We equip sheet-fed offset print shops with handling machinery. Our customers still turn and restack paper by hand before the second side is printed, so we need a programmable paper pile turner.

1. Twenty machines a year, at a middle price. Cost matters, but after safety and uptime.
2. Pile: up to 1,000 kg. Sheets are 800 to 1,040 mm wide across the front and up to 740 mm deep.
3. Pile height with its pallet: 850 to 1,700 mm. A second pallet, 144 mm high, lies on top during turning.
4. One cycle turns the pile over, loosens the sheets with air and lines up their edges. The pile arrives on the mill's pallet and leaves on ours.
5. Pallets are 1,200 x 800 x 144 mm, long side across the front. Some are only 1,000 mm across.
6. Loading is by hand pallet truck from a level concrete floor. No pit; floor bolts are allowed.
7. Room: 4.5 m wide and 5.5 m long, control desk apart. Nothing may rise above 3.0 m at any moment. Total mass under 3,500 kg.
8. One turn, with gripping and release but without airing, within 90 s. Eight piles an hour, two shifts.
9. If mains, oil or air supply fails, neither pile nor pallet may drop.
10. Guarding to the machinery safety standards. The front must stay passable for the truck.
11. Supply: 400 V three-phase, 32 A, and compressed air at 6 bar. The hall is dry, with paper dust.
12. The maker is a general machine builder with machining, sheet-metal, fabrication and paint shops. It buys castings, forgings, mouldings, extrusions, gears, drives, fluid power and controls from the usual trade suppliers.

The designer's answer:

**Turning a tonne without a pit**

The obvious layout holds the pile between two platforms and rolls it over about a horizontal axis. With 2,040 mm between platforms 20 mm thick, and a platform edge 1,185 mm from the middle, the far corner swings at √(1,040² + 1,185²) = 1,577 mm. The axis would have to stand that high, and mine is at 1,040 mm so that the lower platform can lie on the floor. I would need a pit or a lift of over half a metre.

So I tip the frame back 90° first. The swivel axis then stands upright, the half turn happens above the base, and the frame tips forward again. Tipped, the pile lies on a back wall, which is where I want it for airing and jogging. The price is headroom: at mid-tilt the upper front corner, 2,157 mm from the tilt axis, passes at 560 + 2,157 = 2,717 mm.

The worst tilt load is at the start. The pile's centre is 955 mm in front of the tilt axis: 9.81 kN × 0.955 m = 9.4 kN m. I estimate the moving steel at 1,930 kg, 0.61 m forward, which adds 11.5 kN m. A gearmotor on the axis would have to give 21 kN m at crawling speed. A hydraulic cylinder, bore 100 and rod 50, pulls 94 kN at 16 MPa on a 266 mm lever, so it gives 25 kN m. Tipped, it has to push about 58 kN on a 239 mm lever and can push 126 kN. The load reverses on the way, so a twin lowering valve sits on the barrel. Two 50 mm pins in double shear carry the cradle in spherical bearings, which accept lugs that are bored loose and welded on a mandrel.

A four-point slewing ring joins cradle and frame. Upright it sees about 14.9 kN m, or 4 × 14,900 / (20 × 0.505) = 5.9 kN per M12 screw, well below preload. Its outer ring is toothed. While the swivel axis is vertical, the drive only accelerates mass: about 2,000 kg m² to 0.30 rad/s in a second is 600 N m. A 370 N m gearmotor through 105/17 teeth gives 2.3 kN m before losses.

**Keeping the pile on the axis**

One fixed and one moving platform would be simpler. But after half a turn the fixed one is on top, and a low pile ends up hanging far above the floor. I therefore move both platforms equally and oppositely, 635 mm each, coupled by leaf chains. Either platform then reaches the floor, and every pile has its mid-height on the swivel axis.

Two cylinders, bore 50 and rod 28, pull the lower carriage with 2 × 1,348 mm² × 7.5 MPa = 20 kN. Upright, pile and platform weights take 10.6 kN. Both platforms move, so the rest is shared and about 4.8 kN presses on top of the pile. Lying down it is about 10 kN. Counterbalance valves are flanged to the barrels, so no hose holds the pile. A gear flow divider keeps the sides level.

The pull acts 696 mm behind the pile's centre. Per cheek that puts 20 × 696 / (2 × 275) = 25 kN on each track roller, rated 34 kN, running in rolled mast channel. The decks are 20 mm S355 and weigh about 295 and 275 kg. I expect them to sag about 6 mm under the pile and 9 mm when clamped. Decks of 40 mm would be stiffer, but they add 570 kg and double the climb for the truck. I keep 20 mm and accept the sag. Two floor plates and the milled nose behind them bring the truck up at 19 in 600. A gap of 10 mm lies between, since the tipping platform's lower edge moves 5 mm forward while it rises past the plates.

**Air, edges and the loose pallet**

The wall has eight rows of slots. 2 mm nozzles lie behind the inner six; the outer two lie beyond the largest sheet and are blanked. One side-channel blower feeds 132 nozzles in the centre and a second feeds 112 at the sides. At 0.2 bar they pass about 160 and 140 m³/h. The second rests for narrow sheets. Two vibrators shake the wall on eight rubber mounts.

For jogging, the frame stops at a quarter turn and rises to 75°, so the pile leans on a side ruler with at most 9.81 × sin 15° = 2.5 kN. A self-locking Tr 24 x 5 screw holds that. The ruler's two blades are 610 mm long drawn in, which passes between the pallets of the lowest pile (850 − 144 = 706 mm). They spread to 1,770 mm.

For the pallet change, our empty pallet is clamped on the lower platform and turned to the top. The pile is then loaded below it and turned back. An air cylinder of bore 63 drives a clamp bar through scissor arms. On a 1,200 mm pallet it presses with about 1.7 kN. With friction of 0.3 on two faces that holds 1.0 kN, against 250 N of pallet. The stop moves in 40 mm steps for narrower ones.

Oil, air and current have to reach the frame. A rotary union with two 50 mm air ways would be long and costly, and the swivel only makes half a turn. I run unbroken blower hoses through the ring's open middle, in swivel cuffs, and wind the other lines round them as one bundle. Rubber-buffered stops 2° past each end protect them.

**Twenty a year**

That volume pays for no patterns or dies. Plates are laser or plasma cut, hollow sections sawn, sheet folded, pins and axles turned, and the frames welded. Apart from the deck noses and floor plates, mostly faces that locate something are milled: the ring's seats have 2.5 mm of stock, removed after welding. The main loaded structure is S355, lighter frames, guards and brackets are mostly S235, covers and the back wall DC01. Cylinders, ring, rollers, chains, gearmotors, blowers, power unit and controls are bought. The pinion has to be ordered to its drawing, since the maker buys its gears.

The base is welded, painted and fitted out first. The cradle is pinned in, then the ring and its drive go on. The turning frame gets its platforms and chains on the bench and is craned onto the ring. While the wall is still off, the line bundle is drawn through the ring and clamped. Ruler drive, wall, clamp, the other hoses and covers follow. On site the floor plates are bolted down and the guards go up. For service, the valve plate comes out at the rear with all its units, hatches open over the switch box and oil filler, and the pivots are greased through their pins.

**The brief, line by line**

- Volume: suited to 20 a year. Price: not costed; quotes and shop hours have to show it.
- Load of 1,000 kg: the tilt cylinder has the force at both ends of its travel; the structure as a whole is to be proved with an overload test.
- Sheets: partly missed. All sizes can be turned and aired, and the ruler closes to 361 mm from the middle. But its arms stand only 101 mm behind its face and reach past the pallets, so a pallet may overhang the sheets by no more than 100 mm. Sheets of 800 mm can be lined up on a 1,000 mm pallet, with hardly any room to spare; on a 1,200 mm pallet they must be at least 1,000 mm wide. The ruler's face has to stand over (1,200 − 800) / 2 = 200 mm before its arms; room for the deeper blades has to be worked out.
- Pile height: met. 1,700 + 144 = 1,844 mm goes into 2,040; the lowest pile, 850 + 144 = 994 mm, is gripped too, as the least opening is 770.
- Turning, airing and aligning: provided; the result on real paper is to be tested.
- Pallets: met from 871 to 1,200 mm across. The mill's pallet ends on top of the pile and still has to be lifted off, by a hoist: 250 N at 1,700 mm is too much by hand. The clamp won't shift a loaded pallet, and upside down its bar sinks about 10 mm.
- Truck, no pit: provided; the push is to be tested with a full pile. On a ramp as long as the nose alone, two fork rollers with 3 kN each would need 6,000 × 19/200 = 570 N, too much for one person. The floor plates make the ramp 600 mm long: 6,000 × 19/600 = 190 N. Rolling resistance comes on top, the rollers may carry more than 3 kN, and they have to cross the gap without stopping in it.
- Room: met as drawn, 3.90 x 4.92 m and 2.72 m high. The portal ends at 4.91 m, so the light curtain may move forward by 5.50 − 4.91 = 0.59 m at most.
- Mass: estimated at 2,630 kg, or about 3,050 with floor plates, portal, fence and desk; to be weighed.
- Turn time: 13 s to close, 15 to tip, 11 to swivel, 20 to rise and 13 to open make 72 s; to be tested. A pallet change takes two turns, 144 s of the 3,600 / 8 = 450 s for each pile; whether airing, jogging, truck and hoist fit into the other 306 s has to be timed. Two-shift life isn't shown: fatigue of the welds and wear of rollers and chains have to be worked out.
- Supply failure: met for the pile: valves on the barrels shut in the oil, the ruler's screw locks itself, and the swivel's spring brake holds 10 × 80 × 105/17 = 4,940 N m, where a pile 50 mm off the middle gives 490. Missed for the pallet. Check valves keep the pallet clamped, but how long the trapped air lasts is to be tested. A burst air hose between check valve and clamp would still release the pallet. A spring-applied rod lock on the clamp cylinder has to hold it without air; the hood leaves only 48 mm behind the cylinder, so the lock's fit must still be checked.
- Guarding: partly missed. The 37 mm mesh openings stand 205 mm from the swing circle, where 200 is asked, so the fence may be set up no more than 5 mm too close. Reaching over a fence of 1,862 mm would call for about 800 mm, so it is 2,500 mm high, which calls for 100 mm at most. But the portal's rear posts end at 2,080 mm, and above each a gap 160 mm wide lets an arm through to the swinging platforms. The two-beam light barriers at the portal's sides and front need 850 mm plus stopping travel, and none of the three has that: the front one stands 308 mm before the platform. Its beams at 70 and 900 mm also leave a wide gap. Below the fence 150 mm are open, and from there the swinging frame is only √(232² + 550²) = 597 mm away, where an arm calls for 850. This must be put right before release: panels of the same fence across the portal's sides, a piece of its mesh above each rear post up to 2,500 mm, a strip of it below the fence down to the floor, and at the front a full-height light curtain, which leaves the truck the 3.5 m between the posts. With 30 mm resolution that needs 8 × (30 − 14) = 128 mm plus stopping travel, counted from where the tipping platform reaches farthest forward; measuring that fixes its place, and with it the length of the side panels. Whoever has passed the curtain stands unseen inside, so a restart needs a reset with the key switch on the desk, once everyone is out, and whoever goes in takes the key along.
- Supply: met. Motors and 24 V supply draw 8.2 + 2 × 4.6 + 1.9 + 2 × 0.6 + 1.2 = 21.7 A of the 32 A, behind 25 A fuses, and the air units are made for 6 bar.
- Dust: to be tested. The line bundle touches steel at its end positions, so it is inspected for wear at each service. Its protection is still missed: since it carries oil, plastic sliding plates have to cover that steel, and where it rubs has to be traced by swivelling the first machine.

**Open points**

The model below still lacks these changes.

- Release waits for the guards of portal and fence, the rod lock, the bundle's sliding plates and the ruler.
- The hoist is due by delivery.

design.py (build123d, millimetres) builds the pieces and their assembly, and ends with product, the parts list, where each made piece names the folder of its shop programs. Part 1 of 5:

FILE: design.py
"""Automatic paper pile turner for 1,000 kg, with pallet clamp, light-barrier portal and fence."""
import math

from build123d import *


FRONT, BACK, FAR, NEAR, UP, DOWN = (1, 0, 0), (-1, 0, 0), (0, 1, 0), (0, -1, 0), (0, 0, 1), (0, 0, -1)
SIDES = (1, -1)  # far, near
CLEARANCE = {4: 4.5, 5: 5.5, 6: 7, 8: 9, 10: 11, 12: 13.5, 16: 17.5}  # ISO 273, medium; coarse for the M6 of long covers
PITCH = {4: 0.7, 5: 0.8, 6: 1, 8: 1.25, 10: 1.5, 12: 1.75, 16: 2, 20: 2.5}
BEND_R = {2: 2.5, 3: 4, 4: 5}  # inner radius by sheet thickness
RUN = 0.06  # taken off a shaft that runs in its bore
SLIP = 0.02  # taken off a shaft or spigot that is pushed into a bearing or pilot
RIVET_NUT = {4: (6, 10), 5: (7, 12), 6: (9, 14), 8: (11, 17)}  # hole and length by thread
GRIND = 0.2  # left on a face that is ground

# Axes
AXIS_Z = 1040  # swivel axis; the platforms are mirrored about it
PIVOT_X, PIVOT_Z = -540, 560  # tilt axis
TILT_RANGE, SWIVEL_RANGE = 90, 180
OPENING, LEAST_OPENING = 2040, 770
LIFT = (OPENING - LEAST_OPENING) / 2
RULER_TRAVEL, BLADE_TRAVEL, CLAMP_STROKE = 300, 580, 125
PAYLOAD_KG, SHEET = 1000, (740, 1040)

# Base frame; hollow sections to EN 10219 as width, height, wall
BASE_REAR, BASE_FRONT, BASE_HALF, BASE_TOP = -2350, -570, 1000, 520
BASE_MID = (BASE_REAR + BASE_FRONT) / 2
SOLE = 10
SILL = (60, 100, 3)
SILL_TOP, SILL_INNER = SOLE + SILL[1], BASE_HALF - 2 - SILL[0]
SILL_REAR_X, SILL_FRONT_X = BASE_REAR + 2 + SILL[0] / 2, BASE_FRONT - 2 - SILL[0] / 2
MAIN, MAIN_Y, MAIN_FRONT = (100, 150, 8), 270, -415  # the pivot lugs stand over its webs
MAIN_TOP, MAIN_IN, MAIN_OUT = SOLE + MAIN[1], MAIN_Y - MAIN[0] / 2, MAIN_Y + MAIN[0] / 2
CYLINDER_BEAM_X = -1750
LUG_HEEL, LUG_TOE = 80, 8  # a cylinder lug reaches this far over its beam, and round the lower corner to the bottom flange
SOLE_SIZE, SOLE_X, ANCHOR_HOLE = (100, 200), (-2210, -710), 18  # for M16 floor anchors
TRAY_LENGTH, TRAY_T, TRAY_Z, UNIT_Y = 1340, 4, 45, 640
TRAY_TOP, TRAY_Y = TRAY_Z + TRAY_T, (MAIN_OUT + SILL_INNER) / 2
BEARER, BEARER_LENGTH, BEARER_POST_X, BEARER_Y = (40, 40, 3), 1680, (-2108, -812), 360
REST, REST_X, REST_CAP_T = (80, 80, 4), -1200, 20  # at 90 degrees the cradle lies on two set bolts in these
REST_HEAD, REST_HEIGHT = 12.5, 30  # the bolt's head, and its top above the cap

# Housing
WALL_T, WALL_FLANGE, LID_T = 2, 40, 2
WALL_TOP = BASE_TOP - LID_T
WALL_HEIGHT, WALL_Z = WALL_TOP - SILL_TOP, (WALL_TOP + SILL_TOP) / 2
WALL_SCREW_IN = 24  # from the outer face
FRONT_WALL = (347, BASE_HALF - WALL_T - 0.5)
LID_SLOT, LID_WELL = (-1830, 110), (-1260, 340)  # rear end and half width
HATCH, HATCH_X, HATCH_Z = (320, 100), -1260, 305
LID_HATCH, LID_HATCH_X, LID_HATCH_LAP = (900, 516), -1670, (24, 12)  # its opening lies over switch box, oil filler and air service unit
ENTRY_Z, GROMMET = 200, (60, 50)  # hole and bore

# Tilt joint
LUG_T, RIB_T, RIB_GAP = 20, 30, 5
LUG_TAIL = (80, 10)  # a pivot lug runs out flat on its beam: length, and height of the tip
LUG_IN, LUG_OUT = (MAIN_Y + s * (RIB_T / 2 + RIB_GAP + LUG_T) for s in (-1, 1))
PIVOT_D, PIVOT_BEARING, PIVOT_BALL = 50, (75, 35, 28), 66  # spherical plain bearing GE50ES: outside, inner and outer width
PIVOT_SEAT = PIVOT_BEARING[0] - 0.04  # the outer ring is pressed in, and so holds about 9 kN along the axis
LUG_PLAY = 0.2  # the lugs are bored loose and welded on a mandrel; the bearings and the cylinder's eyes take up what then is out of line
SHIM = (62, 2.4)  # shims locate the near bearing; the far one floats on its pin
EYE_PIN_D, EYE_WIDTH = 50, 70
EYE_LUG_IN = EYE_WIDTH / 2 + 1
KEEPER, KEEPER_DEPTH, KEEPER_PITCH = (106, 35, 8), 8, 76  # axle holder after DIN 15058
TILT_FOOT, TILT_HEAD = (-1600, 110), (-500, 920)  # x, z of the cylinder's pins
TILT_LENGTH = math.dist(TILT_FOOT, TILT_HEAD)
TILT_STROKE = 520
RIB_REST_X = -520
GREASE_WAY = (62, -40)

# Hoses and cables cross the tilt axis side by side, between two clamps
LANES = {"earth": (92, 5), "index": (100, 5), "air": (109, 10), "oil A": (123, 14), "oil B": (139, 14), "power": (154, 11), "signal": (167, 12), "motor": (181, 12), "encoder": (192, 7), "tilt": (200, 5)}  # y, diameter
LINE_CLAMP, LINE_CLAMP_Y, LINE_CLAMP_Z, LINE_HEIGHT = (150, 20, 48), 150, 712, 35
BRIDGE, BRIDGE_X = (40, 2 * LUG_IN, 8), -790

# Slewing ring, four-point contact, 544 raceway
BEAM_REAR, HUB_T, HUB_HALF, HUB_BORE = -270, 15, 380, 530
SEAT_D, SEAT_T, SEAT_STOCK = 630, 7.5, 2.5  # a ring welded on the hub; the stock comes off it and off the cradle plate after welding
HUB_X = BEAM_REAR - HUB_T
SEAT_X = HUB_X - SEAT_T
RING_HEIGHT, RING_WIDTH, RING_RACE, RING_BORE = 56, 44.5, 544, 472
RING_INNER_PCD, RING_OUTER_PCD, RING_BOLTS = 505, 585, 20
DOWEL = (10, 30)  # a round one and a diamond pin in each ring; they carry it until its screws are in
DIAMOND_SHANK, DIAMOND_HEAD, DIAMOND_LAND, DIAMOND_FLANK = DOWEL[0] + 0.03, 9.94, 2, 30  # the shank is pressed in; the head is relieved toward the round dowel
MODULE, RING_TEETH, PINION_TEETH, BACKLASH = 6, 105, 17, 0.15
PINION_Z = AXIS_Z + MODULE * (RING_TEETH + PINION_TEETH) / 2
PINION_FACE, PINION_HUB, PINION_RECESS = 45, (56, 26), (52, 18)
PINION_X = SEAT_X - 4 - PINION_FACE
PINION_GUARD, PINION_GUARD_T = (52, 132, 108), 3
MOTOR_SHAFT, KEY_WIDTH, KEY_TOP = 35, 10, 20.8  # keyway to DIN 6885
MOTOR_FLANGE, MOTOR_PCD, MOTOR_SPIGOT = (200, 12), 165, 130  # IEC flange FF165
MOTOR_PILOT = MOTOR_SPIGOT + 0.1
CRADLE_X, CRADLE_T, CRADLE_HALF = SEAT_X - RING_HEIGHT, 27.5, (320, 340)
CRADLE_REAR = CRADLE_X - CRADLE_T
HOSE_WINDOW, EDGING = (400, 140), (3, 10)  # just above the swivel axis; the wall and the lip of its rubber edging
HOLD_DOWN = (100, (-70, 160))  # four M8, across and up from the swivel axis, hold the cradle plate on the mill
INDEX_R, INDEX_ANGLE, INDEX_HOLE = 365, 145, 25  # the switch finds three holes in the hub
DOG, DOG_R, DOG_ANGLE, OVERTRAVEL, DOG_BUFFER, DOG_BUFFER_AT = (50, 50, 20), 405, 135, 2, (40, 20), 27  # end stops that save the hoses
CRADLE_EAR = 365  # carries a stop

# Through the slewing ring. The blower hoses lie along its axis and turn in swivel cuffs. Oil, air, power and signal lines go round them
# as one bundle, in a free loop that the swivel winds up from half a turn to a whole one
BUNDLE, BUNDLE_D, BUNDLE_CORE, BUNDLE_R = ("air", "oil A", "power", "signal", "oil B"), 38, 22, 165  # its spiral guard, the circle that they lie on, and its bends at rest
BUNDLE_LEAN, BUNDLE_RISE, BUNDLE_START = 25, 45, (-305, 170, 70)  # the cradle's clamp: turned about the swivel axis, tilted, and its middle from that axis
BUNDLE_DROP, BUNDLE_END = 60, (-170, -170, AXIS_Z - 155)  # the frame's clamp
BUNDLE_LOOP = (110, 360, 340, 110)  # corners at rest: past the cradle's clamp, above the axis, before and past the frame's clamp
BUNDLE_CLAMP, BUNDLE_CLAMP_HOLES, BUNDLE_LUG_T = (71, 30, 58), 52, 8  # DIN 3015-1, group 5
BLOWER_WAYS = ((-45, AXIS_Z + 45), (30, AXIS_Z + 85))  # y, z of each blower hose in the window
CUFF = (60, 70, 40)  # outside, length, and how far it goes onto the stub

# Turning frame
FRAME_LOW, FRAME_HIGH, COLUMN_PLATE_T = 36, 2062, 6
FRAME_HEIGHT, FRAME_MID = FRAME_HIGH - FRAME_LOW, (FRAME_HIGH + FRAME_LOW) / 2
ROLLER_D = 123
RAIL, RAIL_X, RAIL_Y = (164, 66, 20), -88, 884  # mast channel
RAIL_REAR, BEAM_FRONT = RAIL_X - RAIL[0] / 2, -120
MID_BEAM, END_BEAM, WINDOW_HALF = (150, 100, 4), (150, 50, 3), 330
BEAM_X, END_BEAM_Z = BEAM_REAR + MID_BEAM[0] / 2, AXIS_Z - FRAME_LOW - END_BEAM[1] / 2
SIDE_PLATE_Y, SIDE_PLATE_T = 924, 10
BEAM_STUB = RAIL_REAR - BEAM_REAR  # the beams end on the rail's web; behind the rail a stub goes on to the side plate
LINE_WAY, LINE_WAY_X, SLING_HOLE = (32, 110), -192, (30, -205, 1880)  # the way for hoses passes between the closed carriages
STUB_RIB, STUB_RIB_X = (50, 10), -262  # stiffens the side plate at the axles
COVER_REAR, COVER_Y, COVER_T, COVER_RETURN = -370, 1160, 2, 1050
ANGLE_T, ANGLE_LEG, ANGLE_Y = 3, 48, COVER_Y - COVER_T
COVER_SCREW_X, COVER_SCREW_Z = (-35, -335), (-935, -605, -200, 200, 605, 935)
DUCT = (30, 50, 2)
PAD, PAD_Y, PAD_Z = (50, 20, 10), 1097, 1320  # where the loops to the lower platform rub when it is raised
LOOP_SKEW = (56, 28)  # far, near: a loop's fixed end lies this far outside its moving end, which passes it as the platform rises
LOOP_Z = 864  # the far loop's fixed end lies a little high, above the clamp hood of the raised platform
BACK_SHEET_T, BACK_SHEET_HALF = 1.5, 1000
VALVE_PLATE, VALVE_PLATE_X, VALVE_TAB = (486, 300, 5), -225, (28, 8)  # comes out at the rear with all its units
VALVE_Y = (WINDOW_HALF + MID_BEAM[1] + SIDE_PLATE_Y) / 2
VALVE_TAB_Y = (WINDOW_HALF + MID_BEAM[1] + VALVE_TAB[0] / 2, SIDE_PLATE_Y - VALVE_TAB[0] / 2)

# Platforms
DECK_T, DECK_REAR, DECK_FRONT, DECK_HALF, DECK_WING = 20, 52, 990, 1012, 1185
DECK_Z = AXIS_Z - OPENING / 2
DECK_EDGE, DECK_BEVEL = 3, 30  # land and angle of the front edge beside the nose
NOSE, NOSE_RAMP, NOSE_Y = (790, 220), 200, 150
RAMP, RAMP_FOOT, RAMP_GAP = 600, 1, 10  # the truck's ramp begins on floor plates; the tipping platform's lower edge moves 5 forward as it rises past them
NOSE_LAND = DECK_T - (DECK_T - RAMP_FOOT) * NOSE_RAMP / RAMP
NOSE_HOLES = [(130 * (k - 2.5), 10) for k in range(6)]
DECK_HOLE = (20, 940, -918)
RULER_NOTCH = (302, -860, -430, 40)  # x, y from, y to, radius
CHEEK_T, CHEEK_Y, CHEEK_HEIGHT = 40, 960, 80
CHEEK_REAR, CHEEK_LEG, CHEEK_TIP, LEG_HEIGHT = -195, 12, 955, 330
CHEEK_OUT = CHEEK_Y + CHEEK_T
ROLLER_Z, ROLLER_STUD, ROLLER_NUT = (66, 341), 36, (55, 18)
ROLLER_BOSS, ROLLER_PLAY = (74, 365), 0.25  # the side rollers are set to the welded frame
CLIP_HOLES = (240, 280)  # M6 in the front of a leg, for hose clips

# Chains and clamp cylinders behind the side covers
CHAIN_X, CHAIN_Y, CHAIN_R, CHAIN_D, WHEEL_REACH = -281, 970, 57, 18, 935
WHEEL_FLANGE, WHEEL_WIDTH, WHEEL_GROOVE, WHEEL_BORE = 122, 50, 34, 39
STUB_D, STUB_LENGTH, STUB_COLLAR, STUB_SPIGOT = 35, 52, (48, 10), (30, 10)
WASHER = (48, 6)
ARM_T, ARM_ROOT_R, ARM_FRONT, ARM_Z, ARM_SCREWS = 20, 16, -122, (200, 350), ((-175, -140), (225, 325))
ANCHOR_Z, CHAIN_BLOCK, CHAIN_BLOCK_Z = 290, (36, 50, 35), (204, 350)  # the rod's pin; the outer faces of a carriage's two blocks
ANCHOR_REACH, ANCHOR_FORK, ANCHOR_TAIL = 58, 30, 19  # for a chain of 95 pitches; its nut draws each anchor up by 19
LIFT_PIN_Z = 1800

# Back wall and air boxes
WALL_X, WALL_HALF, BACK_WALL_T, BACK_WALL_HEIGHT, BACK_WALL_RETURN = 45, 715, 3, 2030, 45
SLOT_PITCH, SLOT_ROWS, SLOT_WIDTH, SLOT_LENGTH, SLOT_Z = 175, 8, 12, 360, (-725, -340, 340, 725)
MIDDLE_SLOT, ROW_Y = 270, [(k - (SLOT_ROWS - 1) / 2) * SLOT_PITCH for k in range(SLOT_ROWS)]
NOZZLE_D, NOZZLE_PITCH, NOZZLE_STRIP = 2, (50, 25), (30, 1.5)  # centre and sides: 160 and 140 m3/h at 0.2 bar; the rows outside the largest sheet are blanked
ARM_SLOT = (-450, 70)  # inner end and half height of the way for the ruler
BOX_T, BOX_DEPTH = 2, 80
BOX_REAR = WALL_X - BACK_WALL_T - BOX_DEPTH
CENTRE_BOX, SIDE_BOX, SIDE_BOX_Y, SIDE_BOX_Z = (1860, 620), (790, 280), 525, 535
AIR_DUCT, AIR_DUCT_HALF, AIR_DUCT_Z, AIR_PORT, STUB = (80, 50, 2), 600, 240, 46, (50, 2, 50)
STUB_Y, STUB_Z = 44, 30  # close to the swivel axis: one blower feeds the centre box, the other the side boxes by a riser and two ducts
RISER_HALF, RISER_PORTS = AIR_DUCT_Z + AIR_DUCT[0] / 2, (-AIR_DUCT_Z, -STUB_Z, AIR_DUCT_Z)
RIB_TAB, RIB_TAB_Z, RIB_HOLE_Z = 30, (165, 360, 580, 870), (90, 330, 600, 800)  # ribs between a box's rows of slots carry the pile; they are plug-welded to the box
WALL_BAR, MOUNT_Z, MOUNT_Y, MOUNT = (1300, 80, 15), 480, (-560, -200, 200, 560), (75, 55)
MOUNT_X = BOX_REAR - WALL_BAR[2]
MOUNT_BRACKET = (90, 170, 12)
VIBRATOR_Z, VIBRATOR_PLATE, VIBRATOR_HOLES = 720, (410, 200, 12), (100, 150)
VIBRATOR_TAB, VIBRATOR_TAB_Z, WELD_SLOT = 70, 55, (20, 50)  # the plate is slot-welded to six tabs of the ribs, so that the box's skin carries no shaking

# Side ruler. A fixed bar meets the middle of the pile; beside it one blade slides up and one down, each in a lane of its own.
# Drawn in they are 610 long and pass between the pallets of the lowest pile. All else stands 100 behind the face, clear of a pallet's overhang
RULER_FACE, BLADE_DEPTH, BLADE_T, BLADE_LENGTH = -661, 100, 3, 610
BLADE_END = BLADE_LENGTH / 2 + BLADE_TRAVEL  # a spread blade's end, from the swivel axis
CENTRE_BAR_X, UPPER_BLADE_X, LOWER_BLADE_X = (50, 90), (96, 228), (240, 290)
CENTRE_BAR, LOWER_BLADE = ((x1 - x0, BLADE_DEPTH, BLADE_T) for x0, x1 in (CENTRE_BAR_X, LOWER_BLADE_X))
BLADE_LIP, BRACKET_Y, BLADE_TAB = 83, -750, (705, 845)  # the lower blade's bracket passes behind the upper's short flange
BLADE_RIB_Z, BLADE_RIB = (1400, 1800, 1915), 60
HEAD_T, HEAD_Y, HEAD_HALF, NECK_HALF = 20, -772, 120, 60
HEAD_FACE, HEAD_BACK = HEAD_Y + HEAD_T / 2, HEAD_Y - HEAD_T / 2
COUNTERSINK = 18  # for M8 to ISO 10642
BACKING, BACKING_REACH, BACKING_X = 50, 880, (97, 265)  # the blades stand 1 proud of the bar, and under the pile's push lean on these arms
SPREADER, SPREADER_LENGTH, SPREADER_CAP, SLIDER, SPREADER_X = 50, 1020, 60, (12, 44, 239), (105, 265)
SPREADER_Y, SPREADER_HOLES, SLIDER_HOLES = HEAD_BACK - SPREADER / 2, (35, 205), (845, 945)
BRACKET_X, TAB_Y, RULER_VALVE_X = SPREADER_X[0] + SPREADER / 2 + SLIDER[0], SPREADER_Y - SLIDER[1] / 2, sum(SPREADER_X) / 2
BED_T, BED_Y, BED_HALF, BED_REAR = 15, (-880, -300), 145, -118
BED_SEAT = 2  # milled off the bed and the carriage
BED_X, BED_SEAT_TOP = BED_REAR + BED_T - BED_SEAT, 112
BED_PAD, BED_PAD_Z = (52, 40, 25), 130  # the bed stands on three pads, so that the welded frame can't twist it
GUIDE, GUIDE_Z, GUIDE_LENGTH, GUIDE_PITCH = (34, 29), 80, 470, 80  # profile rail, size 35
BED_SHOULDER = -GUIDE_Z - GUIDE[0] / 2  # the lower rail lies against it
GUIDE_BLOCK, GUIDE_BLOCK_HOLES = (138, 70, 55), (72, 50)
GUIDE_Y = HEAD_Y + RULER_TRAVEL / 2
END_SWITCH_Y, END_SWITCH_Z = 217, 125  # they sense the upper rail block across 2 of air
CARRIAGE, CARRIAGE_X = (140, 236, 15 - BED_SEAT), BED_X + GUIDE_BLOCK[2]
LEAD_D, LEAD, JOURNAL_D, LEAD_HEIGHT, NUT_LENGTH = 24, 5, 15, 28, 90  # Tr 24 x 5
LEAD_X, LEAD_HALF = BED_X + LEAD_HEIGHT, (RULER_TRAVEL + NUT_LENGTH) / 2
BEARING_BLOCK, BEARING_HOLES, BEARING_FOOT, FLOATING_BLOCK = (27, 70, 48), (15, 54), 38, 20  # BK15 at the motor, BF15 at the other end
BEARING_RINGS, LOCK_NUT = BEARING_BLOCK[0] + 1, (22, 8)  # the nut clamps inner rings and spacers against the screw's shoulder
COUPLING_D, COUPLING_BORE, COUPLING_SCREWS, SET_SCREW = 34, 12, (-12, 12), (6, 8)
COUPLING_Y, RULER_MOTOR_Y, RULER_MOTOR_PCD, RULER_SPIGOT = -355, -310, 42, 20
MOTOR_BRACKET, MOTOR_BRACKET_HOLES = (58, 80, 16), 62

# Pallet clamp and pallet stop
HOOD, HOOD_T, HOOD_X, HOOD_FOOT = (1005, 1115, 205), 4, (20, 982), 50  # y from, y to, top
SHELF_Z, SHELF_T, BULKHEAD_X = 112, 8, 752
LOWER_SHELF_Z = SHELF_Z - 40  # each scissor pin stands in two plates, since upside down the bar and its pallet hang on the pins
HOOD_PANEL, HOOD_PANEL_T, HOOD_WINDOW, HOOD_PANEL_Z = (703, 992), 2, (768, 957, 80, 195), (110, 190)
SCISSOR_LENGTH, SCISSOR_WIDTH, SCISSOR_T, SCISSOR_PIN, SCISSOR_GAP = 590, 44, 20, 16, 0.5
SCISSOR_X, SCISSOR_Y, SCISSOR_OPEN = 700, 1060, 300
SCISSOR_SPAN = math.sqrt(SCISSOR_LENGTH ** 2 - SCISSOR_OPEN ** 2)
SCISSOR_REAR, BAR_PIN_Y = SCISSOR_X - SCISSOR_SPAN, SCISSOR_Y - SCISSOR_OPEN
LAYER_Z = [SHELF_Z + SHELF_T + SCISSOR_GAP + k * (SCISSOR_T + SCISSOR_GAP) for k in range(3)]
CLAMP_Z = LAYER_Z[0] + SCISSOR_T / 2
AIR_CYLINDER, AIR_CYLINDER_HOLES = (76, 174), 56.5  # ISO 21287, bore 63
BAR, BAR_X, BAR_FACE, GLIDE, BAR_CAP_T = (80, 120, 3), (130, 786), 650, (50, 7.5), 4
BAR_Z, GLIDE_STUD = DECK_Z + 8, (6, 14)
STOP_X, STOP_Y, STOP_HEIGHT, STOP_T, STOP_EAR = (312, 950), (-780, -650), 160, 6, 90
STOP_FEET, STOP_FOOT, STOP_PITCH, STOP_HOLES = (365, 750), (70, 12), 40, 9  # it is moved in for narrow pallets
STOP_UNDERSIDE = DECK_Z + STOP_HEIGHT - STOP_T
FEELER_AT, FEELER_PLUNGER = (560, -695), (12, 43, 4)  # plunger: diameter, below the stop's top, proud of its face; it meets a EUR pallet's cross board

# Portal
GUARD_Y = 56  # the guards stand toward the side of the clamp hood
POST, POST_HEIGHT, POST_Y, POST_X = (160, 80, 3), 2062, 1804, (-420, 1298)
POST_IN = POST_Y - POST[1] / 2
POST_FOOT, POST_CAP_T = (160, 170, 15), 3
POST_Z = POST_FOOT[2]
SHIELD, SHIELD_T = (180, 135), 2
SHIELD_SCREW_Z = (-940, -65, 710, 965)
PORTAL_BEAM, PORTAL_BEAM_X, PORTAL_BEAM_Z = (50, 80, 2), (-420, 1370), 2058
PORTAL_GROMMET, BEAM_WAY = (16, 11), 24
POST_ENTRY_Z, BEAM_WAY_X, BEAM_WAY_Z = 60, (PORTAL_BEAM_X[0] + 40, PORTAL_BEAM_X[1] - 40), 2038  # cables run inside the portal
MAIN_SWITCH_AT = (POST_X[0] - 25, POST_Y + POST[1] / 2, 1200)
SENSOR_RAIL, SENSOR_RAIL_Z, SENSOR_RAIL_SCREWS = (25, 10), (60, 1450), (150, 700, 1360)
BARRIER_Y, BARRIER_Z, FRONT_BARRIER_Z = POST_IN + 18, (400, 900), (70, 900)
BARRIER, REFLECTOR, BARRIER_HOLES = (100, 50, 40), (100, 64, 12), 80
BEAM_CLEAR = 80  # the cable between the far heads hangs this far outside their beams

# Fence
FENCE, FENCE_TOP, FENCE_LOW, FENCE_Y, FENCE_FOOT = (40, 40, 2), 2500, 150, POST_Y + 14, (40, 150, 15)
PANELS = {"short": 1100, "long": 1820, "corner": 1040, "middle": 1740, "narrow": 816}  # two along each side, three across the rear
MESH_PITCH, MESH_WIRE = 40, 3  # openings under 40, for 200 to the turning frame, to ISO 13857
FENCE_BOLT_Z, ACCESS_HOLE = [(FENCE_FOOT[2] + FENCE_TOP) / 2 + s * 600 for s in SIDES], 18

# Control desk
DESK_X, DESK_Y, DESK_Z, DESK_WIDTH, DESK_T = (1230, 1580), 2500, (860, 940, 1080), 560, 2
DESK_SLOPE = math.degrees(math.atan2(DESK_Z[2] - DESK_Z[1], DESK_X[1] - DESK_X[0]))
DESK_MID = sum(DESK_X) / 2
DESK_COLUMN, DESK_FLOOR, DESK_BOTTOM_T, DESK_STRIP = (80, 80, 3), (1110, 1480, 1910, 2600, 8), 3, (30, 6)
DESK_ENTRY_Z = 88
PANEL_CUT, PANEL_T, BUTTON_HOLE = (138, 196), 6, 22.5

# Units in the base
BLOWER_X, BLOWER_HOLES = (-1080, -1620), (250, 200)
BLOWER_PORT = 62  # the inlet lies this far before a blower's middle, the outlet behind it
POWER_UNIT_AT, POWER_UNIT_HOLES = (-1150, 740), (560, 290)
AIR_UNIT_AT = (-2000, -UNIT_Y)
EARTH_X, CRADLE_EARTH_Z, LUG_SHEET = -1490, 830, 1
SWITCH_BOX, SWITCH_BOX_X, SWITCH_BOX_LIP, SWITCH_ENTRY = (560, 460, 200), -1830, 25, (-165, (58, 140))
SWITCHGEAR = {"PLC": ((220, 90, 75), (-125, 140)), "Power supply": ((70, 120, 125), (70, 140)), "Safety relay": ((45, 100, 115), (190, 140)),
              "Inverter": ((90, 130, 150), (-190, -10)), "Ruler driver": ((60, 100, 90), (-60, -10)), "Motor starters": ((180, 110, 120), (120, -10)),
              "Ruler contactors": ((90, 45, 100), (110, -103)), "Terminal strip": ((340, 50, 50), (-60, -165))}  # size, place in the box
BOX_EARTH = ((-205, -108), (-150, -108))  # on the box's floor, and under its lid


# ---------------------------------------------------------------- where the pieces lie

def at(x, y, z, up=UP, along=None):
    """A place whose z axis points `up` and whose x axis points `along`."""
    return Plane((x, y, z), x_dir=along or (FAR if up in (FRONT, BACK) else FRONT), z_dir=up).location


def outward(side):
    return (0, side, 0)


def pair(x, inner, t, z):
    """Two upright plates along x, of thickness t, that stand `inner` from the middle."""
    return [at(x, inner + t, z, NEAR), at(x, -inner, z, NEAR)]


def turned(places, centre, angles):
    """The places, then the same after half a turn about `centre`."""
    return [*places, *(Pos(*centre) * Rot(*angles) * Pos(*centre).inverse() * p for p in places)]


def mirrored(places):
    """The places, then the same for the other platform."""
    return turned(places, (0, 0, AXIS_Z), (180, 0, 0))


def on(places, *spots, z=0):
    """Spots (x, y) on each of the places."""
    return [p * Pos(x, y, z) for p in places for x, y in spots]


def corners(a, b):
    return [(i * a / 2, j * b / 2) for i in SIDES for j in SIDES]


def circle(d, count, start=0):
    return [(d / 2 * math.cos(a), d / 2 * math.sin(a)) for a in (math.radians(start + 360 * k / count) for k in range(count))]


def round_swivel(angle, place):
    """The place, turned about the swivel axis from the far side upward."""
    return Pos(0, 0, AXIS_Z) * Rot(angle, 0, 0) * place


def keeper_frames(frames, pin):
    return on(frames, (pin / 2 - KEEPER_DEPTH + KEEPER[1] / 2, 0))


TILT_WAY = ((TILT_HEAD[0] - TILT_FOOT[0]) / TILT_LENGTH, 0, (TILT_HEAD[1] - TILT_FOOT[1]) / TILT_LENGTH)
BUNDLE_SLANT = Pos(0, 0, AXIS_Z) * Rot(BUNDLE_LEAN, 0, 0)
BUNDLE_LUG_Y, BUNDLE_STAY_X = BUNDLE_START[1] + BUNDLE_CLAMP[2] / 2, BUNDLE_END[0] - BUNDLE_CLAMP[2] / 2  # the faces that the clamps stand on
SCISSOR_ANGLE = math.degrees(math.asin(SCISSOR_OPEN / SCISSOR_LENGTH))
SCISSOR_MID = (SCISSOR_X - SCISSOR_SPAN / 2, SCISSOR_Y - SCISSOR_OPEN / 2)
REST_TOP = PIVOT_Z + RIB_REST_X - PIVOT_X - REST_HEIGHT
AXLE_Y = SIDE_PLATE_Y + SIDE_PLATE_T
DESK_TOP = at(DESK_MID, DESK_Y, (DESK_Z[1] + DESK_Z[2]) / 2) * Rot(0, DESK_SLOPE, 0)
FENCE_FRONT = POST_X[0] - POST[0] / 2
FENCE_REAR = FENCE_FRONT - PANELS["short"] - PANELS["long"]
FENCE_IN = FENCE_Y - FENCE[0] / 2
# Each fence panel: its kind, and the foot of its middle, with x along it and y out of the guarded room
FENCE_PANELS = [*((kind, at(x, s * FENCE_Y, 0, UP, (s, 0, 0))) for s in SIDES for kind, x in (("short", FENCE_FRONT - PANELS["short"] / 2), ("long", FENCE_REAR + PANELS["long"] / 2))),
                *((kind, at(FENCE_REAR + FENCE[0] / 2, y, 0, UP, FAR)) for kind, y in (("corner", PANELS["corner"] / 2 - FENCE_IN), ("middle", PANELS["corner"] + PANELS["middle"] / 2 - FENCE_IN), ("narrow", FENCE_IN - PANELS["narrow"] / 2)))]
UPRIGHTS = [p * Pos(s * (PANELS[kind] - FENCE[0]) / 2, 0, 0) for kind, p in FENCE_PANELS for s in SIDES]

AT = {
    # Base
    "Anchor plate": [at(x, s * y, 0, UP, (s, 0, 0)) for x, y in (*((x, BASE_HALF - 105) for x in SOLE_X), (SOLE_X[0], MAIN_Y - 25), (MAIN_FRONT - 60, MAIN_Y - 25)) for s in SIDES],
    "Main beam": [at(SILL_REAR_X + SILL[0] / 2, s * MAIN_Y, SOLE + MAIN[1] / 2, FRONT) for s in SIDES],
    "Cylinder beam": [at(CYLINDER_BEAM_X, -MAIN_IN, SOLE + MAIN[1] / 2, FAR)],
    "Side sill": turned([at(BASE_REAR + 2, SILL_INNER + SILL[0] / 2, SOLE + SILL[1] / 2, FRONT)], (BASE_MID, 0, 0), (0, 0, 180)),
    "Rear sill": [at(SILL_REAR_X, -SILL_INNER, SOLE + SILL[1] / 2, FAR)],
    "Front sill": [at(SILL_FRONT_X, y, SOLE + SILL[1] / 2, FAR) for y in (MAIN_OUT, -SILL_INNER)],
    "Front tie": [at(SILL_FRONT_X, -MAIN_IN, SOLE + SILL[1] / 2, FAR)],
    "Blower tray": [at(BASE_MID, -TRAY_Y, TRAY_Z)],
    "Power tray": [at(BASE_MID, TRAY_Y, TRAY_Z)],
    "Pivot lug": [p for y in (LUG_IN, LUG_OUT - LUG_T) for p in pair(PIVOT_X, y, LUG_T, PIVOT_Z)],
    "Cylinder lug": pair(TILT_FOOT[0], EYE_LUG_IN, LUG_T, TILT_FOOT[1]),
    "Rest post": [at(REST_X, s * MAIN_Y, MAIN_TOP) for s in SIDES],
    "Rest cap": [at(REST_X, s * MAIN_Y, REST_TOP - REST_CAP_T) for s in SIDES],
    "Rest nut": [at(REST_X, s * MAIN_Y, REST_TOP) for s in SIDES],
    "Clamp bridge": [at(BRIDGE_X, 0, MAIN_TOP)],
    "Line clamp": [at(BRIDGE_X, LINE_CLAMP_Y, MAIN_TOP + BRIDGE[2], UP, FAR), at(CRADLE_REAR, LINE_CLAMP_Y, LINE_CLAMP_Z, BACK)],
    "Bearer post": [at(x, s * BEARER_Y, TRAY_TOP) for x in BEARER_POST_X for s in SIDES],
    "Lid bearer": [at(BASE_MID - BEARER_LENGTH / 2, s * BEARER_Y, WALL_TOP - BEARER[1] / 2, FRONT) for s in SIDES],
    # Housing
    "Side wall": [at(BASE_MID, s * BASE_HALF, WALL_Z, outward(-s), (s, 0, 0)) for s in SIDES],
    "Rear wall": [at(BASE_REAR, 0, WALL_Z, FRONT)],
    "Front wall": [at(BASE_FRONT, s * sum(FRONT_WALL) / 2, WALL_Z, BACK, NEAR) for s in SIDES],
    "Housing lid": [at(BASE_MID, 0, WALL_TOP), at(BASE_MID, 0, BASE_TOP, DOWN)],
    "Service hatch": turned([at(HATCH_X, -BASE_HALF, HATCH_Z, NEAR)], (BASE_MID, 0, 0), (0, 0, 180)),
    "Lid hatch": [at(LID_HATCH_X, s * UNIT_Y, BASE_TOP) for s in SIDES],
    # Units in the base
    "Blower": [at(x, -UNIT_Y, TRAY_TOP) for x in BLOWER_X],
    "Power unit": [at(*POWER_UNIT_AT, TRAY_TOP)],
    "Air service unit": [at(*AIR_UNIT_AT, TRAY_TOP)],
    "Switch box": [at(SWITCH_BOX_X, UNIT_Y, TRAY_TOP)],
    "Switch box end": [at(SWITCH_BOX_X - SWITCH_BOX[0] / 2 - BOX_T, UNIT_Y, TRAY_TOP, FRONT)],
    "Switch box entry": [at(SWITCH_BOX_X + SWITCH_BOX[0] / 2, UNIT_Y, TRAY_TOP, FRONT)],
    "Switch box lid": [at(SWITCH_BOX_X, UNIT_Y, TRAY_TOP + SWITCH_BOX[2])],
    **{name: [at(SWITCH_BOX_X + x, UNIT_Y + y, TRAY_TOP + BOX_T)] for name, (_, (x, y)) in SWITCHGEAR.items()},
    "Wall grommet": [*(at(SWITCH_BOX_X + SWITCH_BOX[0] / 2, UNIT_Y + SWITCH_ENTRY[0], TRAY_TOP + z, FRONT) for z in SWITCH_ENTRY[1]),
                     *(at(BASE_FRONT - WALL_T, s * sum(FRONT_WALL) / 2, ENTRY_Z, FRONT) for s in SIDES)],
    "Earth lug": [at(EARTH_X, MAIN_Y, MAIN_TOP, UP, FAR), at(VALVE_PLATE_X + VALVE_TAB[1], VALVE_TAB_Y[0], AXIS_Z - 70, FRONT, UP), at(CRADLE_REAR, LANES["earth"][0], CRADLE_EARTH_Z, BACK, DOWN)],
    "Box earth lug": [at(SWITCH_BOX_X + x, UNIT_Y + y, TRAY_TOP + z, way) for (x, y), z, way in zip(BOX_EARTH, (BOX_T, SWITCH_BOX[2]), (UP, DOWN))],
    # Tilt joint and cradle
    "Pivot pin": [at(PIVOT_X, s * LUG_OUT, PIVOT_Z, outward(s), DOWN) for s in SIDES],
    "Cylinder pin": [at(x, EYE_LUG_IN + LUG_T, z, FAR, way) for (x, z), way in ((TILT_FOOT, BACK), (TILT_HEAD, FRONT))],
    "Pivot bearing outer": [at(PIVOT_X, s * MAIN_Y, PIVOT_Z, NEAR) for s in SIDES],
    "Pivot shim": [at(PIVOT_X, s * PIVOT_BEARING[1] / 2 - MAIN_Y, PIVOT_Z, outward(s)) for s in SIDES],
    "Tilt cylinder barrel": [at(TILT_FOOT[0], 0, TILT_FOOT[1], TILT_WAY, (-TILT_WAY[2], 0, TILT_WAY[0]))],
    "Tilt cylinder rod": [at(TILT_FOOT[0], 0, TILT_FOOT[1], TILT_WAY, (-TILT_WAY[2], 0, TILT_WAY[0]))],
    "Cradle plate": [at(CRADLE_REAR, 0, AXIS_Z, FRONT)],
    "Cradle rib": pair(PIVOT_X, MAIN_Y - RIB_T / 2, RIB_T, PIVOT_Z),
    "Rod lug": pair(TILT_HEAD[0], EYE_LUG_IN, LUG_T, TILT_HEAD[1]),
    "Inclinometer": [at(-450, MAIN_Y + RIB_T / 2, 950, FAR)],
    # Swivel joint
    "Slewing ring inner": [at(CRADLE_X, 0, AXIS_Z, FRONT, UP)],
    "Slewing ring outer": [at(SEAT_X - RING_WIDTH, 0, AXIS_Z, FRONT, UP)],
    "Swivel gearmotor": [at(CRADLE_REAR, 0, PINION_Z, BACK, UP)],
    "Swivel motor shaft": [at(CRADLE_REAR, 0, PINION_Z, FRONT, UP)],
    "Pinion": [at(PINION_X, 0, PINION_Z, FRONT, UP)],
    "Pinion guard": [at(CRADLE_X + PINION_GUARD[0] / 2, 0, PINION_Z + PINION_GUARD[1] / 2, DOWN)],
    "Index switch": [at(CRADLE_REAR, 0, AXIS_Z, FRONT, UP) * Pos(*circle(2 * INDEX_R, 1, INDEX_ANGLE)[0])],
    "Window edging": [at(CRADLE_REAR, 0, AXIS_Z + HOSE_WINDOW[1] / 2, FRONT)],
    "Bundle lug": [BUNDLE_SLANT * at(CRADLE_X, BUNDLE_LUG_Y + BUNDLE_LUG_T, 0, NEAR)],
    "Bundle stay": [at(BUNDLE_STAY_X - BUNDLE_LUG_T, BUNDLE_END[1], AXIS_Z - WINDOW_HALF, FRONT)],
    "Bundle clamp": [BUNDLE_SLANT * at(BUNDLE_START[0], BUNDLE_LUG_Y, BUNDLE_START[2], NEAR) * Rot(0, 0, BUNDLE_RISE - 90), at(BUNDLE_STAY_X, *BUNDLE_END[1:], FRONT) * Rot(0, 0, -90 - BUNDLE_DROP)],
    "Swivel stop": [*(round_swivel(DOG_ANGLE + angle, at(CRADLE_X, DOG_R, -s * (1.5 * DOG[2] + DOG_BUFFER[1]), (0, 0, s))) for angle, s in ((-OVERTRAVEL, 1), (SWIVEL_RANGE + OVERTRAVEL, -1))),
                    round_swivel(DOG_ANGLE, at(HUB_X, DOG_R, -DOG[2] / 2, UP, BACK))],  # two on the cradle, and the dog on the hub
    # Turning frame
    "Hub plate": [at(BEAM_REAR, 0, AXIS_Z, BACK, UP)],
    "Hub seat": [at(HUB_X, 0, AXIS_Z, BACK, UP)],
    "Mid beam": [at(BEAM_X, -RAIL_Y, AXIS_Z + s * (WINDOW_HALF + MID_BEAM[1] / 2), FAR) for s in SIDES],
    "End beam": [at(BEAM_X, -RAIL_Y, AXIS_Z + s * END_BEAM_Z, FAR) for s in SIDES],
    "Mid beam stub": mirrored([at(BEAM_REAR + BEAM_STUB / 2, s * RAIL_Y, AXIS_Z + WINDOW_HALF + MID_BEAM[1] / 2, outward(s)) for s in SIDES]),
    "End beam stub": mirrored([at(BEAM_REAR + BEAM_STUB / 2, s * RAIL_Y, AXIS_Z + END_BEAM_Z, outward(s)) for s in SIDES]),
    "Frame upright": [at(BEAM_X, s * (WINDOW_HALF + MID_BEAM[1] / 2), AXIS_Z - WINDOW_HALF) for s in SIDES],
    "Side plate": pair(CHAIN_X, SIDE_PLATE_Y, SIDE_PLATE_T, FRAME_MID),
    "Line grommet": [at(LINE_WAY_X, s * SIDE_PLATE_Y, AXIS_Z, outward(s)) for s in SIDES],
    "Stub rib": mirrored([at(STUB_RIB_X, s * (SIDE_PLATE_Y - STUB_RIB[0] / 2), AXIS_Z + WINDOW_HALF + MID_BEAM[1], FRONT) for s in SIDES]),
    "Guide rail": [at(RAIL_X, s * RAIL_Y, FRAME_LOW, UP, (s, 0, 0)) for s in SIDES],
    "Column plate": [at(0, s * ANGLE_Y, z + COLUMN_PLATE_T * (s < 0), (0, 0, s)) for z in (FRAME_LOW - COLUMN_PLATE_T, FRAME_HIGH) for s in SIDES],
    "Front angle": [at(0, s * ANGLE_Y, FRAME_MID, BACK, (0, 0, s)) for s in SIDES],
    "Chafing pad": [at(0, s * PAD_Y, PAD_Z, FRONT) for s in SIDES],
    "Rear angle": [at(COVER_REAR, s * ANGLE_Y, FRAME_MID, FRONT, (0, 0, -s)) for s in SIDES],
    "Cable duct": [at(COVER_REAR - DUCT[0] / 2, -COVER_Y, FRAME_HIGH + COLUMN_PLATE_T - DUCT[1] / 2, FAR)],
    "Side cover": pair(COVER_REAR / 2, ANGLE_Y, COVER_T, FRAME_MID),
    "Outer back sheet": [at(BEAM_REAR - BACK_SHEET_T, s * 650, AXIS_Z, FRONT) for s in SIDES],
    "Inner back sheet": mirrored([at(BEAM_REAR - BACK_SHEET_T, 0, AXIS_Z + HUB_HALF + 5, FRONT)]),
    "Mount bracket": mirrored([at(BEAM_FRONT, y, AXIS_Z + MOUNT_Z, FRONT) for y in MOUNT_Y]),
    "Valve tab": [at(VALVE_PLATE_X, y, AXIS_Z, FRONT) for y in VALVE_TAB_Y],
    "Valve plate": [at(VALVE_PLATE_X - VALVE_PLATE[2], VALVE_Y, AXIS_Z, FRONT)],
    "Junction box": [at(VALVE_PLATE_X, VALVE_Y - 90, AXIS_Z + 70, FRONT)],
    "Valve terminal": [at(VALVE_PLATE_X, VALVE_Y + 130, AXIS_Z + 70, FRONT)],
    "Flow divider": [at(VALVE_PLATE_X, VALVE_Y, AXIS_Z - 90, FRONT)],
    # Platforms
    "Lower platform": [at(0, 0, DECK_Z - DECK_T)],
    "Upper platform": [at(0, 0, DECK_Z + OPENING + DECK_T, DOWN)],
    "Deck nose": mirrored([at(DECK_FRONT - NOSE[1], NOSE_Y + s * NOSE[0] / 2, DECK_Z - DECK_T, UP, NEAR) for s in SIDES]),
    "Floor ramp": [at(DECK_FRONT + RAMP_GAP, NOSE_Y + s * NOSE[0] / 2, 0, UP, NEAR) for s in SIDES],
    "Cheek": mirrored(pair(0, CHEEK_Y, CHEEK_T, DECK_Z)),
    "Track roller": mirrored([at(RAIL_X, s * CHEEK_Y, z, outward(-s)) for s in SIDES for z in ROLLER_Z]),
    "Roller nut": mirrored([at(RAIL_X, s * CHEEK_OUT, z, outward(s)) for s in SIDES for z in ROLLER_Z]),
    "Lift arm": pair(CHAIN_X, CHEEK_OUT, ARM_T, ANCHOR_Z),
    "Chain arm": mirrored(pair(CHAIN_X, CHEEK_OUT, ARM_T, ANCHOR_Z))[:1:-1],
    "Chain block": [at(CHAIN_X + k * CHAIN_R, s * CHAIN_Y, AXIS_Z + k * (AXIS_Z - z), (0, 0, k * end), (s * k * end, 0, 0)) for k in (-1, 1) for s in SIDES for z, end in zip(CHAIN_BLOCK_Z, SIDES)],
    "Stub axle": [*(at(CHAIN_X, s * AXLE_Y, z, outward(s)) for z in (AXIS_Z - WHEEL_REACH, AXIS_Z + WHEEL_REACH, LIFT_PIN_Z) for s in SIDES), *(at(CHAIN_X, s * CHEEK_OUT, ANCHOR_Z, outward(-s)) for s in SIDES)],
    "Chain wheel": [at(CHAIN_X, s * (CHAIN_Y - WHEEL_WIDTH / 2), AXIS_Z + k * WHEEL_REACH, outward(s)) for k in (-1, 1) for s in SIDES],
    "Clamp cylinder barrel": [at(CHAIN_X, s * CHAIN_Y, LIFT_PIN_Z, DOWN, (-s, 0, 0)) for s in SIDES],
    # Back wall
    "Back wall": [at(WALL_X, 0, AXIS_Z, BACK, UP)],
    "Long nozzle strip": [at(WALL_X - BACK_WALL_T, y, AXIS_Z, BACK, UP) for y in ROW_Y if abs(y) < CENTRE_BOX[1] / 2],
    "Short nozzle strip": mirrored([at(WALL_X - BACK_WALL_T, y, AXIS_Z + SIDE_BOX_Z, BACK, UP) for y in ROW_Y if CENTRE_BOX[1] < 2 * abs(y) < SHEET[1]]),
    "Blank strip": mirrored([at(WALL_X - BACK_WALL_T, y, AXIS_Z + SIDE_BOX_Z, BACK, UP) for y in ROW_Y if 2 * abs(y) > SHEET[1]]),
    "Centre box rib": [at(BOX_REAR, k * SLOT_PITCH - BOX_T / 2, AXIS_Z, FAR, UP) for k in (-1, 0, 1)],
    "Side box rib": mirrored([at(BOX_REAR, s * SIDE_BOX_Y - BOX_T / 2, AXIS_Z + SIDE_BOX_Z, FAR, UP) for s in SIDES]),
    "Air riser": [at(BOX_REAR + BOX_T + AIR_DUCT[1] / 2, STUB_Y, AXIS_Z, UP, FAR)],
    "Centre air box": [at(BOX_REAR, 0, AXIS_Z, FRONT, UP)],
    "Side air box": mirrored([at(BOX_REAR, s * SIDE_BOX_Y, AXIS_Z + SIDE_BOX_Z, FRONT, UP) for s in SIDES]),
    "Centre box end": mirrored([at(BOX_REAR + BOX_DEPTH / 2, 0, AXIS_Z + CENTRE_BOX[0] / 2)]),
    "Side box end": mirrored([at(BOX_REAR + BOX_DEPTH / 2, s * SIDE_BOX_Y, AXIS_Z + SIDE_BOX_Z + k * SIDE_BOX[0] / 2, (0, 0, k)) for s in SIDES for k in SIDES]),
    "Air duct": [at(BOX_REAR - AIR_DUCT[1] / 2, -AIR_DUCT_HALF, AXIS_Z + s * AIR_DUCT_Z, FAR, UP) for s in SIDES],
    "Air duct end": [*mirrored([at(BOX_REAR - AIR_DUCT[1] / 2, s * AIR_DUCT_HALF, AXIS_Z + AIR_DUCT_Z, outward(s), UP) for s in SIDES]),
                     *(at(BOX_REAR + BOX_T + AIR_DUCT[1] / 2, STUB_Y, AXIS_Z + s * RISER_HALF, (0, 0, s), FAR) for s in SIDES)],
    "Hose stub": mirrored([at(BOX_REAR, -STUB_Y, AXIS_Z + STUB_Z, BACK)]),
    "Wall bar": mirrored([at(MOUNT_X, 0, AXIS_Z + MOUNT_Z, FRONT)]),
    "Rubber mount": mirrored([at(MOUNT_X, y, AXIS_Z + MOUNT_Z, BACK) for y in MOUNT_Y]),
    "Vibrator plate": mirrored([at(BOX_REAR, 0, AXIS_Z + VIBRATOR_Z, BACK)]),
    "Vibrator": mirrored([at(BOX_REAR - VIBRATOR_PLATE[2], 0, AXIS_Z + VIBRATOR_Z, BACK)]),
    # Side ruler
    "Bed pad": [at(BED_REAR - BED_PAD[2], y, AXIS_Z + z, FRONT) for y, z in (*((-WINDOW_HALF - MID_BEAM[1] - BED_PAD[0] / 2, s * BED_PAD_Z) for s in SIDES), (BED_PAD[0] / 2 - RAIL_Y, 0))],
    "Ruler bed": [at(BED_REAR, GUIDE_Y, AXIS_Z, FRONT)],
    "Motor bracket": [at(LEAD_X, RULER_MOTOR_Y, AXIS_Z, NEAR)],
    "Profile rail": [at(BED_X, GUIDE_Y, AXIS_Z + s * GUIDE_Z, FRONT) for s in SIDES],
    "Rail block": [at(BED_X, HEAD_Y, AXIS_Z + s * GUIDE_Z, FRONT) for s in SIDES],
    "Bearing block": [at(BED_X, GUIDE_Y + LEAD_HALF + BEARING_RINGS / 2, AXIS_Z, FRONT)],

    "Floating block": [at(BED_X, GUIDE_Y - LEAD_HALF - 0.5 - FLOATING_BLOCK / 2, AXIS_Z, FRONT)],
    "Bearing rings": [at(LEAD_X, GUIDE_Y + LEAD_HALF, AXIS_Z, FAR)],
    "Bearing lock nut": [at(LEAD_X, GUIDE_Y + LEAD_HALF + BEARING_RINGS, AXIS_Z, FAR)],
    "Lead screw": [at(LEAD_X, GUIDE_Y, AXIS_Z, FAR)],
    "Lead screw nut": [at(BED_X, HEAD_Y, AXIS_Z, FRONT)],
    "Coupling": [at(LEAD_X, COUPLING_Y, AXIS_Z, FAR)],
    "Ruler gearmotor": [at(LEAD_X, RULER_MOTOR_Y, AXIS_Z, FAR)],
    "Ruler motor shaft": [at(LEAD_X, RULER_MOTOR_Y, AXIS_Z, FAR)],
    "End switch": [at(BED_REAR + BED_T, GUIDE_Y + s * END_SWITCH_Y, AXIS_Z + END_SWITCH_Z, FRONT) for s in SIDES],
    "Ruler carriage": [at(CARRIAGE_X + CARRIAGE[2], HEAD_Y, AXIS_Z, BACK)],
    "Ruler head": [at(0, HEAD_FACE, AXIS_Z, NEAR)],
    "Backing arm": [at(x, HEAD_Y, AXIS_Z + s * HEAD_HALF, (0, 0, s)) for x, s in zip(BACKING_X, SIDES)],
    "Ruler valve": [at(RULER_VALVE_X, HEAD_BACK, AXIS_Z, NEAR, UP)],
    "Spreader profile": [at(x, SPREADER_Y, AXIS_Z + s * HEAD_HALF, (0, 0, -s), (s, 0, 0)) for x, s in zip(SPREADER_X, SIDES)],
    "Centre bar": [at(sum(CENTRE_BAR_X) / 2, HEAD_FACE + BLADE_DEPTH / 2, AXIS_Z - BLADE_LENGTH / 2)],
    "Lower blade": [at(sum(LOWER_BLADE_X) / 2, RULER_FACE - BLADE_DEPTH / 2, AXIS_Z - BLADE_END)],
    "Blade bracket": [at(BRACKET_X, BRACKET_Y, AXIS_Z - sum(BLADE_TAB) / 2, NEAR, DOWN)],
    "Upper blade": [at(UPPER_BLADE_X[0], RULER_FACE, AXIS_Z, NEAR, DOWN)],
    "Blade rib": [at(UPPER_BLADE_X[0] + BLADE_T, RULER_FACE - BLADE_T, z, DOWN) for z in BLADE_RIB_Z],
    # Pallet clamp and stop
    "Clamp hood": [at(sum(HOOD_X) / 2, HOOD[1], DECK_Z, NEAR)],
    "Hood end": [at(HOOD_X[1], HOOD[0], DECK_Z, FRONT)],
    "Hood bulkhead": [at(BULKHEAD_X, SCISSOR_Y, CLAMP_Z, FRONT)],
    "Hood shelf": [at(SCISSOR_X, SCISSOR_Y, z) for z in (SHELF_Z, LOWER_SHELF_Z)],
    "Hood panel": [at(0, HOOD[0], 0, NEAR)],
    "Pallet cylinder": [at(BULKHEAD_X + SHELF_T, SCISSOR_Y, CLAMP_Z, FRONT)],
    "Pallet cylinder rod": [at(SCISSOR_X, SCISSOR_Y, CLAMP_Z)],
    "Scissor arm": [Pos(*SCISSOR_MID, z) * Rot(0, 0, s * SCISSOR_ANGLE) for z, s in zip(LAYER_Z, (-1, 1))],
    "Scissor pin": [at(x, y, LOWER_SHELF_Z) for y in (SCISSOR_Y, BAR_PIN_Y) for x in (SCISSOR_REAR, SCISSOR_X)],
    "Centre pin": [at(*SCISSOR_MID, LAYER_Z[0])],
    "Pin spacer": [at(SCISSOR_REAR, SCISSOR_Y, LAYER_Z[1]), at(SCISSOR_REAR, BAR_PIN_Y, LAYER_Z[0]), at(SCISSOR_X, BAR_PIN_Y, LAYER_Z[1])],
    "Pin clip": [at(x, y, LAYER_Z[2]) for x, y in (*((x, y) for y in (SCISSOR_Y, BAR_PIN_Y) for x in (SCISSOR_REAR, SCISSOR_X)), SCISSOR_MID)],
    "Clamp bar": [at(BAR_X[0], BAR_FACE + BAR[0] / 2, BAR_Z + BAR[1] / 2, FRONT)],
    "Bar end": [at(x, BAR_FACE + BAR[0] / 2, BAR_Z + BAR[1] / 2, FRONT) for x in (BAR_X[0] - BAR_CAP_T, BAR_X[1])],
    "Bar lug": [at(SCISSOR_X, BAR_PIN_Y, z) for z in (SHELF_Z, LOWER_SHELF_Z)],
    "Glide": [at(x, BAR_FACE + BAR[0] / 2, BAR_Z, DOWN) for x in (BAR_X[0] + 70, BAR_X[1] - 100)],
    "Stop side": [at(STOP_X[0], y, DECK_Z, NEAR) for y in (STOP_Y[0] + STOP_T, STOP_Y[1])],
    "Stop top": [at(STOP_X[0], sum(STOP_Y) / 2, STOP_UNDERSIDE)],
    "Pallet feeler": [at(*FEELER_AT, STOP_UNDERSIDE, DOWN)],
    "Stop foot": [at(x, sum(STOP_Y) / 2, DECK_Z) for x in STOP_FEET],
    # Portal
    "Post foot": [at(x, s * POST_Y, 0, UP, (s, 0, 0)) for x in POST_X for s in SIDES],
    **{f"{side} {end} post": [at(x, s * POST_Y, POST_Z)] for end, x in zip(("rear", "front"), POST_X) for side, s in zip(("Far", "Near"), SIDES)},
    "Post cap": [at(x, s * POST_Y, POST_Z + POST_HEIGHT) for x in POST_X for s in SIDES],
    "Post shield": [at(POST_X[1] + POST[0] / 2 + SHIELD_T, s * (POST_Y + POST[1] / 2 + SHIELD_T), POST_Z + POST_HEIGHT / 2, BACK, (0, 0, s)) for s in SIDES],
    "Portal beam": [at(sum(PORTAL_BEAM_X) / 2, s * (POST_IN - PORTAL_BEAM[0] / 2), PORTAL_BEAM_Z, (s, 0, 0), outward(s)) for s in SIDES],
    "Post grommet": [*(at(POST_X[0], s * (POST_IN + POST[2]), POST_ENTRY_Z, outward(-s)) for s in SIDES), at(POST_X[1] - POST[0] / 2 + POST[2], POST_Y, POST_ENTRY_Z, BACK)],
    "Beam grommet": [at(x, s * (POST_IN - PORTAL_BEAM[2]), BEAM_WAY_Z, outward(s)) for s in SIDES for x in BEAM_WAY_X],
    "Sensor rail": [*(at(POST_X[0] + POST[0] / 2, s * BARRIER_Y, 0, FRONT, UP) for s in SIDES), *(at(POST_X[1] + k * 58, s * POST_IN, 0, outward(-s), UP) for s in SIDES for k in SIDES)],
    "Barrier head": [*(at(POST_X[0] + POST[0] / 2 + SENSOR_RAIL[1], s * BARRIER_Y, z, FRONT, UP) for s in SIDES for z in BARRIER_Z), *(at(POST_X[1], -POST_IN, z, FAR, UP) for z in FRONT_BARRIER_Z)],
    "Reflector": [*(at(POST_X[1] - POST[0] / 2, s * BARRIER_Y, z, BACK, UP) for s in SIDES for z in BARRIER_Z), *(at(POST_X[1], POST_IN, z, NEAR, UP) for z in FRONT_BARRIER_Z)],
    # Fence
    "Fence foot": UPRIGHTS,
    "Fence upright": [p * (at(0, 0, FENCE_TOP, DOWN, BACK) if k % 2 else at(0, 0, FENCE_FOOT[2])) for k, p in enumerate(UPRIGHTS)],
    "Tube plug": on(UPRIGHTS, (0, 0), z=FENCE_TOP),
    **{f"{kind.capitalize()} fence rail": [p * at(FENCE[0] - width / 2, 0, z, FRONT) for k, p in FENCE_PANELS if k == kind for z in (FENCE_LOW + FENCE[1] / 2, FENCE_TOP - FENCE[1] / 2)] for kind, width in PANELS.items()},
    **{f"{kind.capitalize()} mesh": [p * at(0, FENCE[0] / 2, (FENCE_LOW + FENCE_TOP) / 2, FAR) for k, p in FENCE_PANELS if k == kind] for kind in PANELS},
    # Control desk
    "Desk floor plate": [at(DESK_MID, DESK_Y, 0)],
    "Desk column": [at(DESK_MID, DESK_Y, DESK_FLOOR[4])],
    "Desk bottom": [at(DESK_MID, DESK_Y, DESK_Z[0] - DESK_BOTTOM_T)],
    "Desk top": [DESK_TOP * at(0, 0, 0, DOWN, FAR)],
    "Desk side": [at(DESK_MID, DESK_Y + y, DESK_Z[0], NEAR) for y in (DESK_WIDTH / 2 + DESK_T, -DESK_WIDTH / 2)],
    "Desk strip": [at(DESK_MID, DESK_Y + s * (DESK_WIDTH - DESK_STRIP[0]) / 2, DESK_Z[0]) for s in SIDES],
    "Touch panel": on([DESK_TOP], (0, 40)),
    "Emergency stop": on([DESK_TOP], (-110, -165)),
    "Push button": on([DESK_TOP], (20, -165), (100, -165)),
    "Key switch": on([DESK_TOP], (140, 170)),
    "Main switch": [at(*MAIN_SWITCH_AT, FAR, UP)],
}
AT["Keeper plate"] = [*keeper_frames(AT["Pivot pin"], PIVOT_D), *keeper_frames(AT["Cylinder pin"], EYE_PIN_D)]
AT["Grease nipple"] = on(AT["Pivot pin"], (0, 0), z=18)
AT["Swivel buffer"] = on(AT["Swivel stop"][:2], (DOG_BUFFER_AT, 0), z=DOG[2])
AT["Pivot bearing inner"] = AT["Pivot bearing outer"]
AT["Hose cuff"] = on(AT["Hose stub"], (0, 0), z=STUB[2] - CUFF[2])
AT["Ring dowel"] = [*on(AT["Slewing ring inner"], (RING_INNER_PCD / 2, 0), z=-DOWEL[1] / 2), *on(AT["Slewing ring outer"], (RING_OUTER_PCD / 2, 0), z=RING_WIDTH - DOWEL[1] / 2)]
AT["Diamond pin"] = [AT["Slewing ring inner"][0] * at(-RING_INNER_PCD / 2, 0, -DOWEL[1] / 2), AT["Slewing ring outer"][0] * at(-RING_OUTER_PCD / 2, 0, RING_WIDTH + DOWEL[1] / 2, DOWN)]
AT["Wheel bush"] = AT["Chain wheel"]
AT["Clamp cylinder rod"] = AT["Clamp cylinder barrel"]
AT["Spreader slider"] = AT["Spreader profile"]
AT["End washer"] = [*on(AT["Stub axle"][:6], (0, 0), z=STUB_COLLAR[1] + STUB_LENGTH), *on(AT["Pinion"], (0, 0), z=PINION_FACE - PINION_RECESS[1])]
AT["Chain anchor"] = AT["Anchor lock nut"] = AT["Chain block"]
AT["Coupling screw"] = [AT["Coupling"][0] * at(COUPLING_BORE / 2 + SET_SCREW[1], 0, z, FRONT) for z in COUPLING_SCREWS]
AT["Anchor nut"] = [p * at(0, 0, -CHAIN_BLOCK[2], DOWN) for p in AT["Chain block"]]
AT["Button nut"] = [p * Pos(0, 0, -DESK_T) * Rot(180, 0, 0) for name in ("Emergency stop", "Push button", "Key switch") for p in AT[name]]
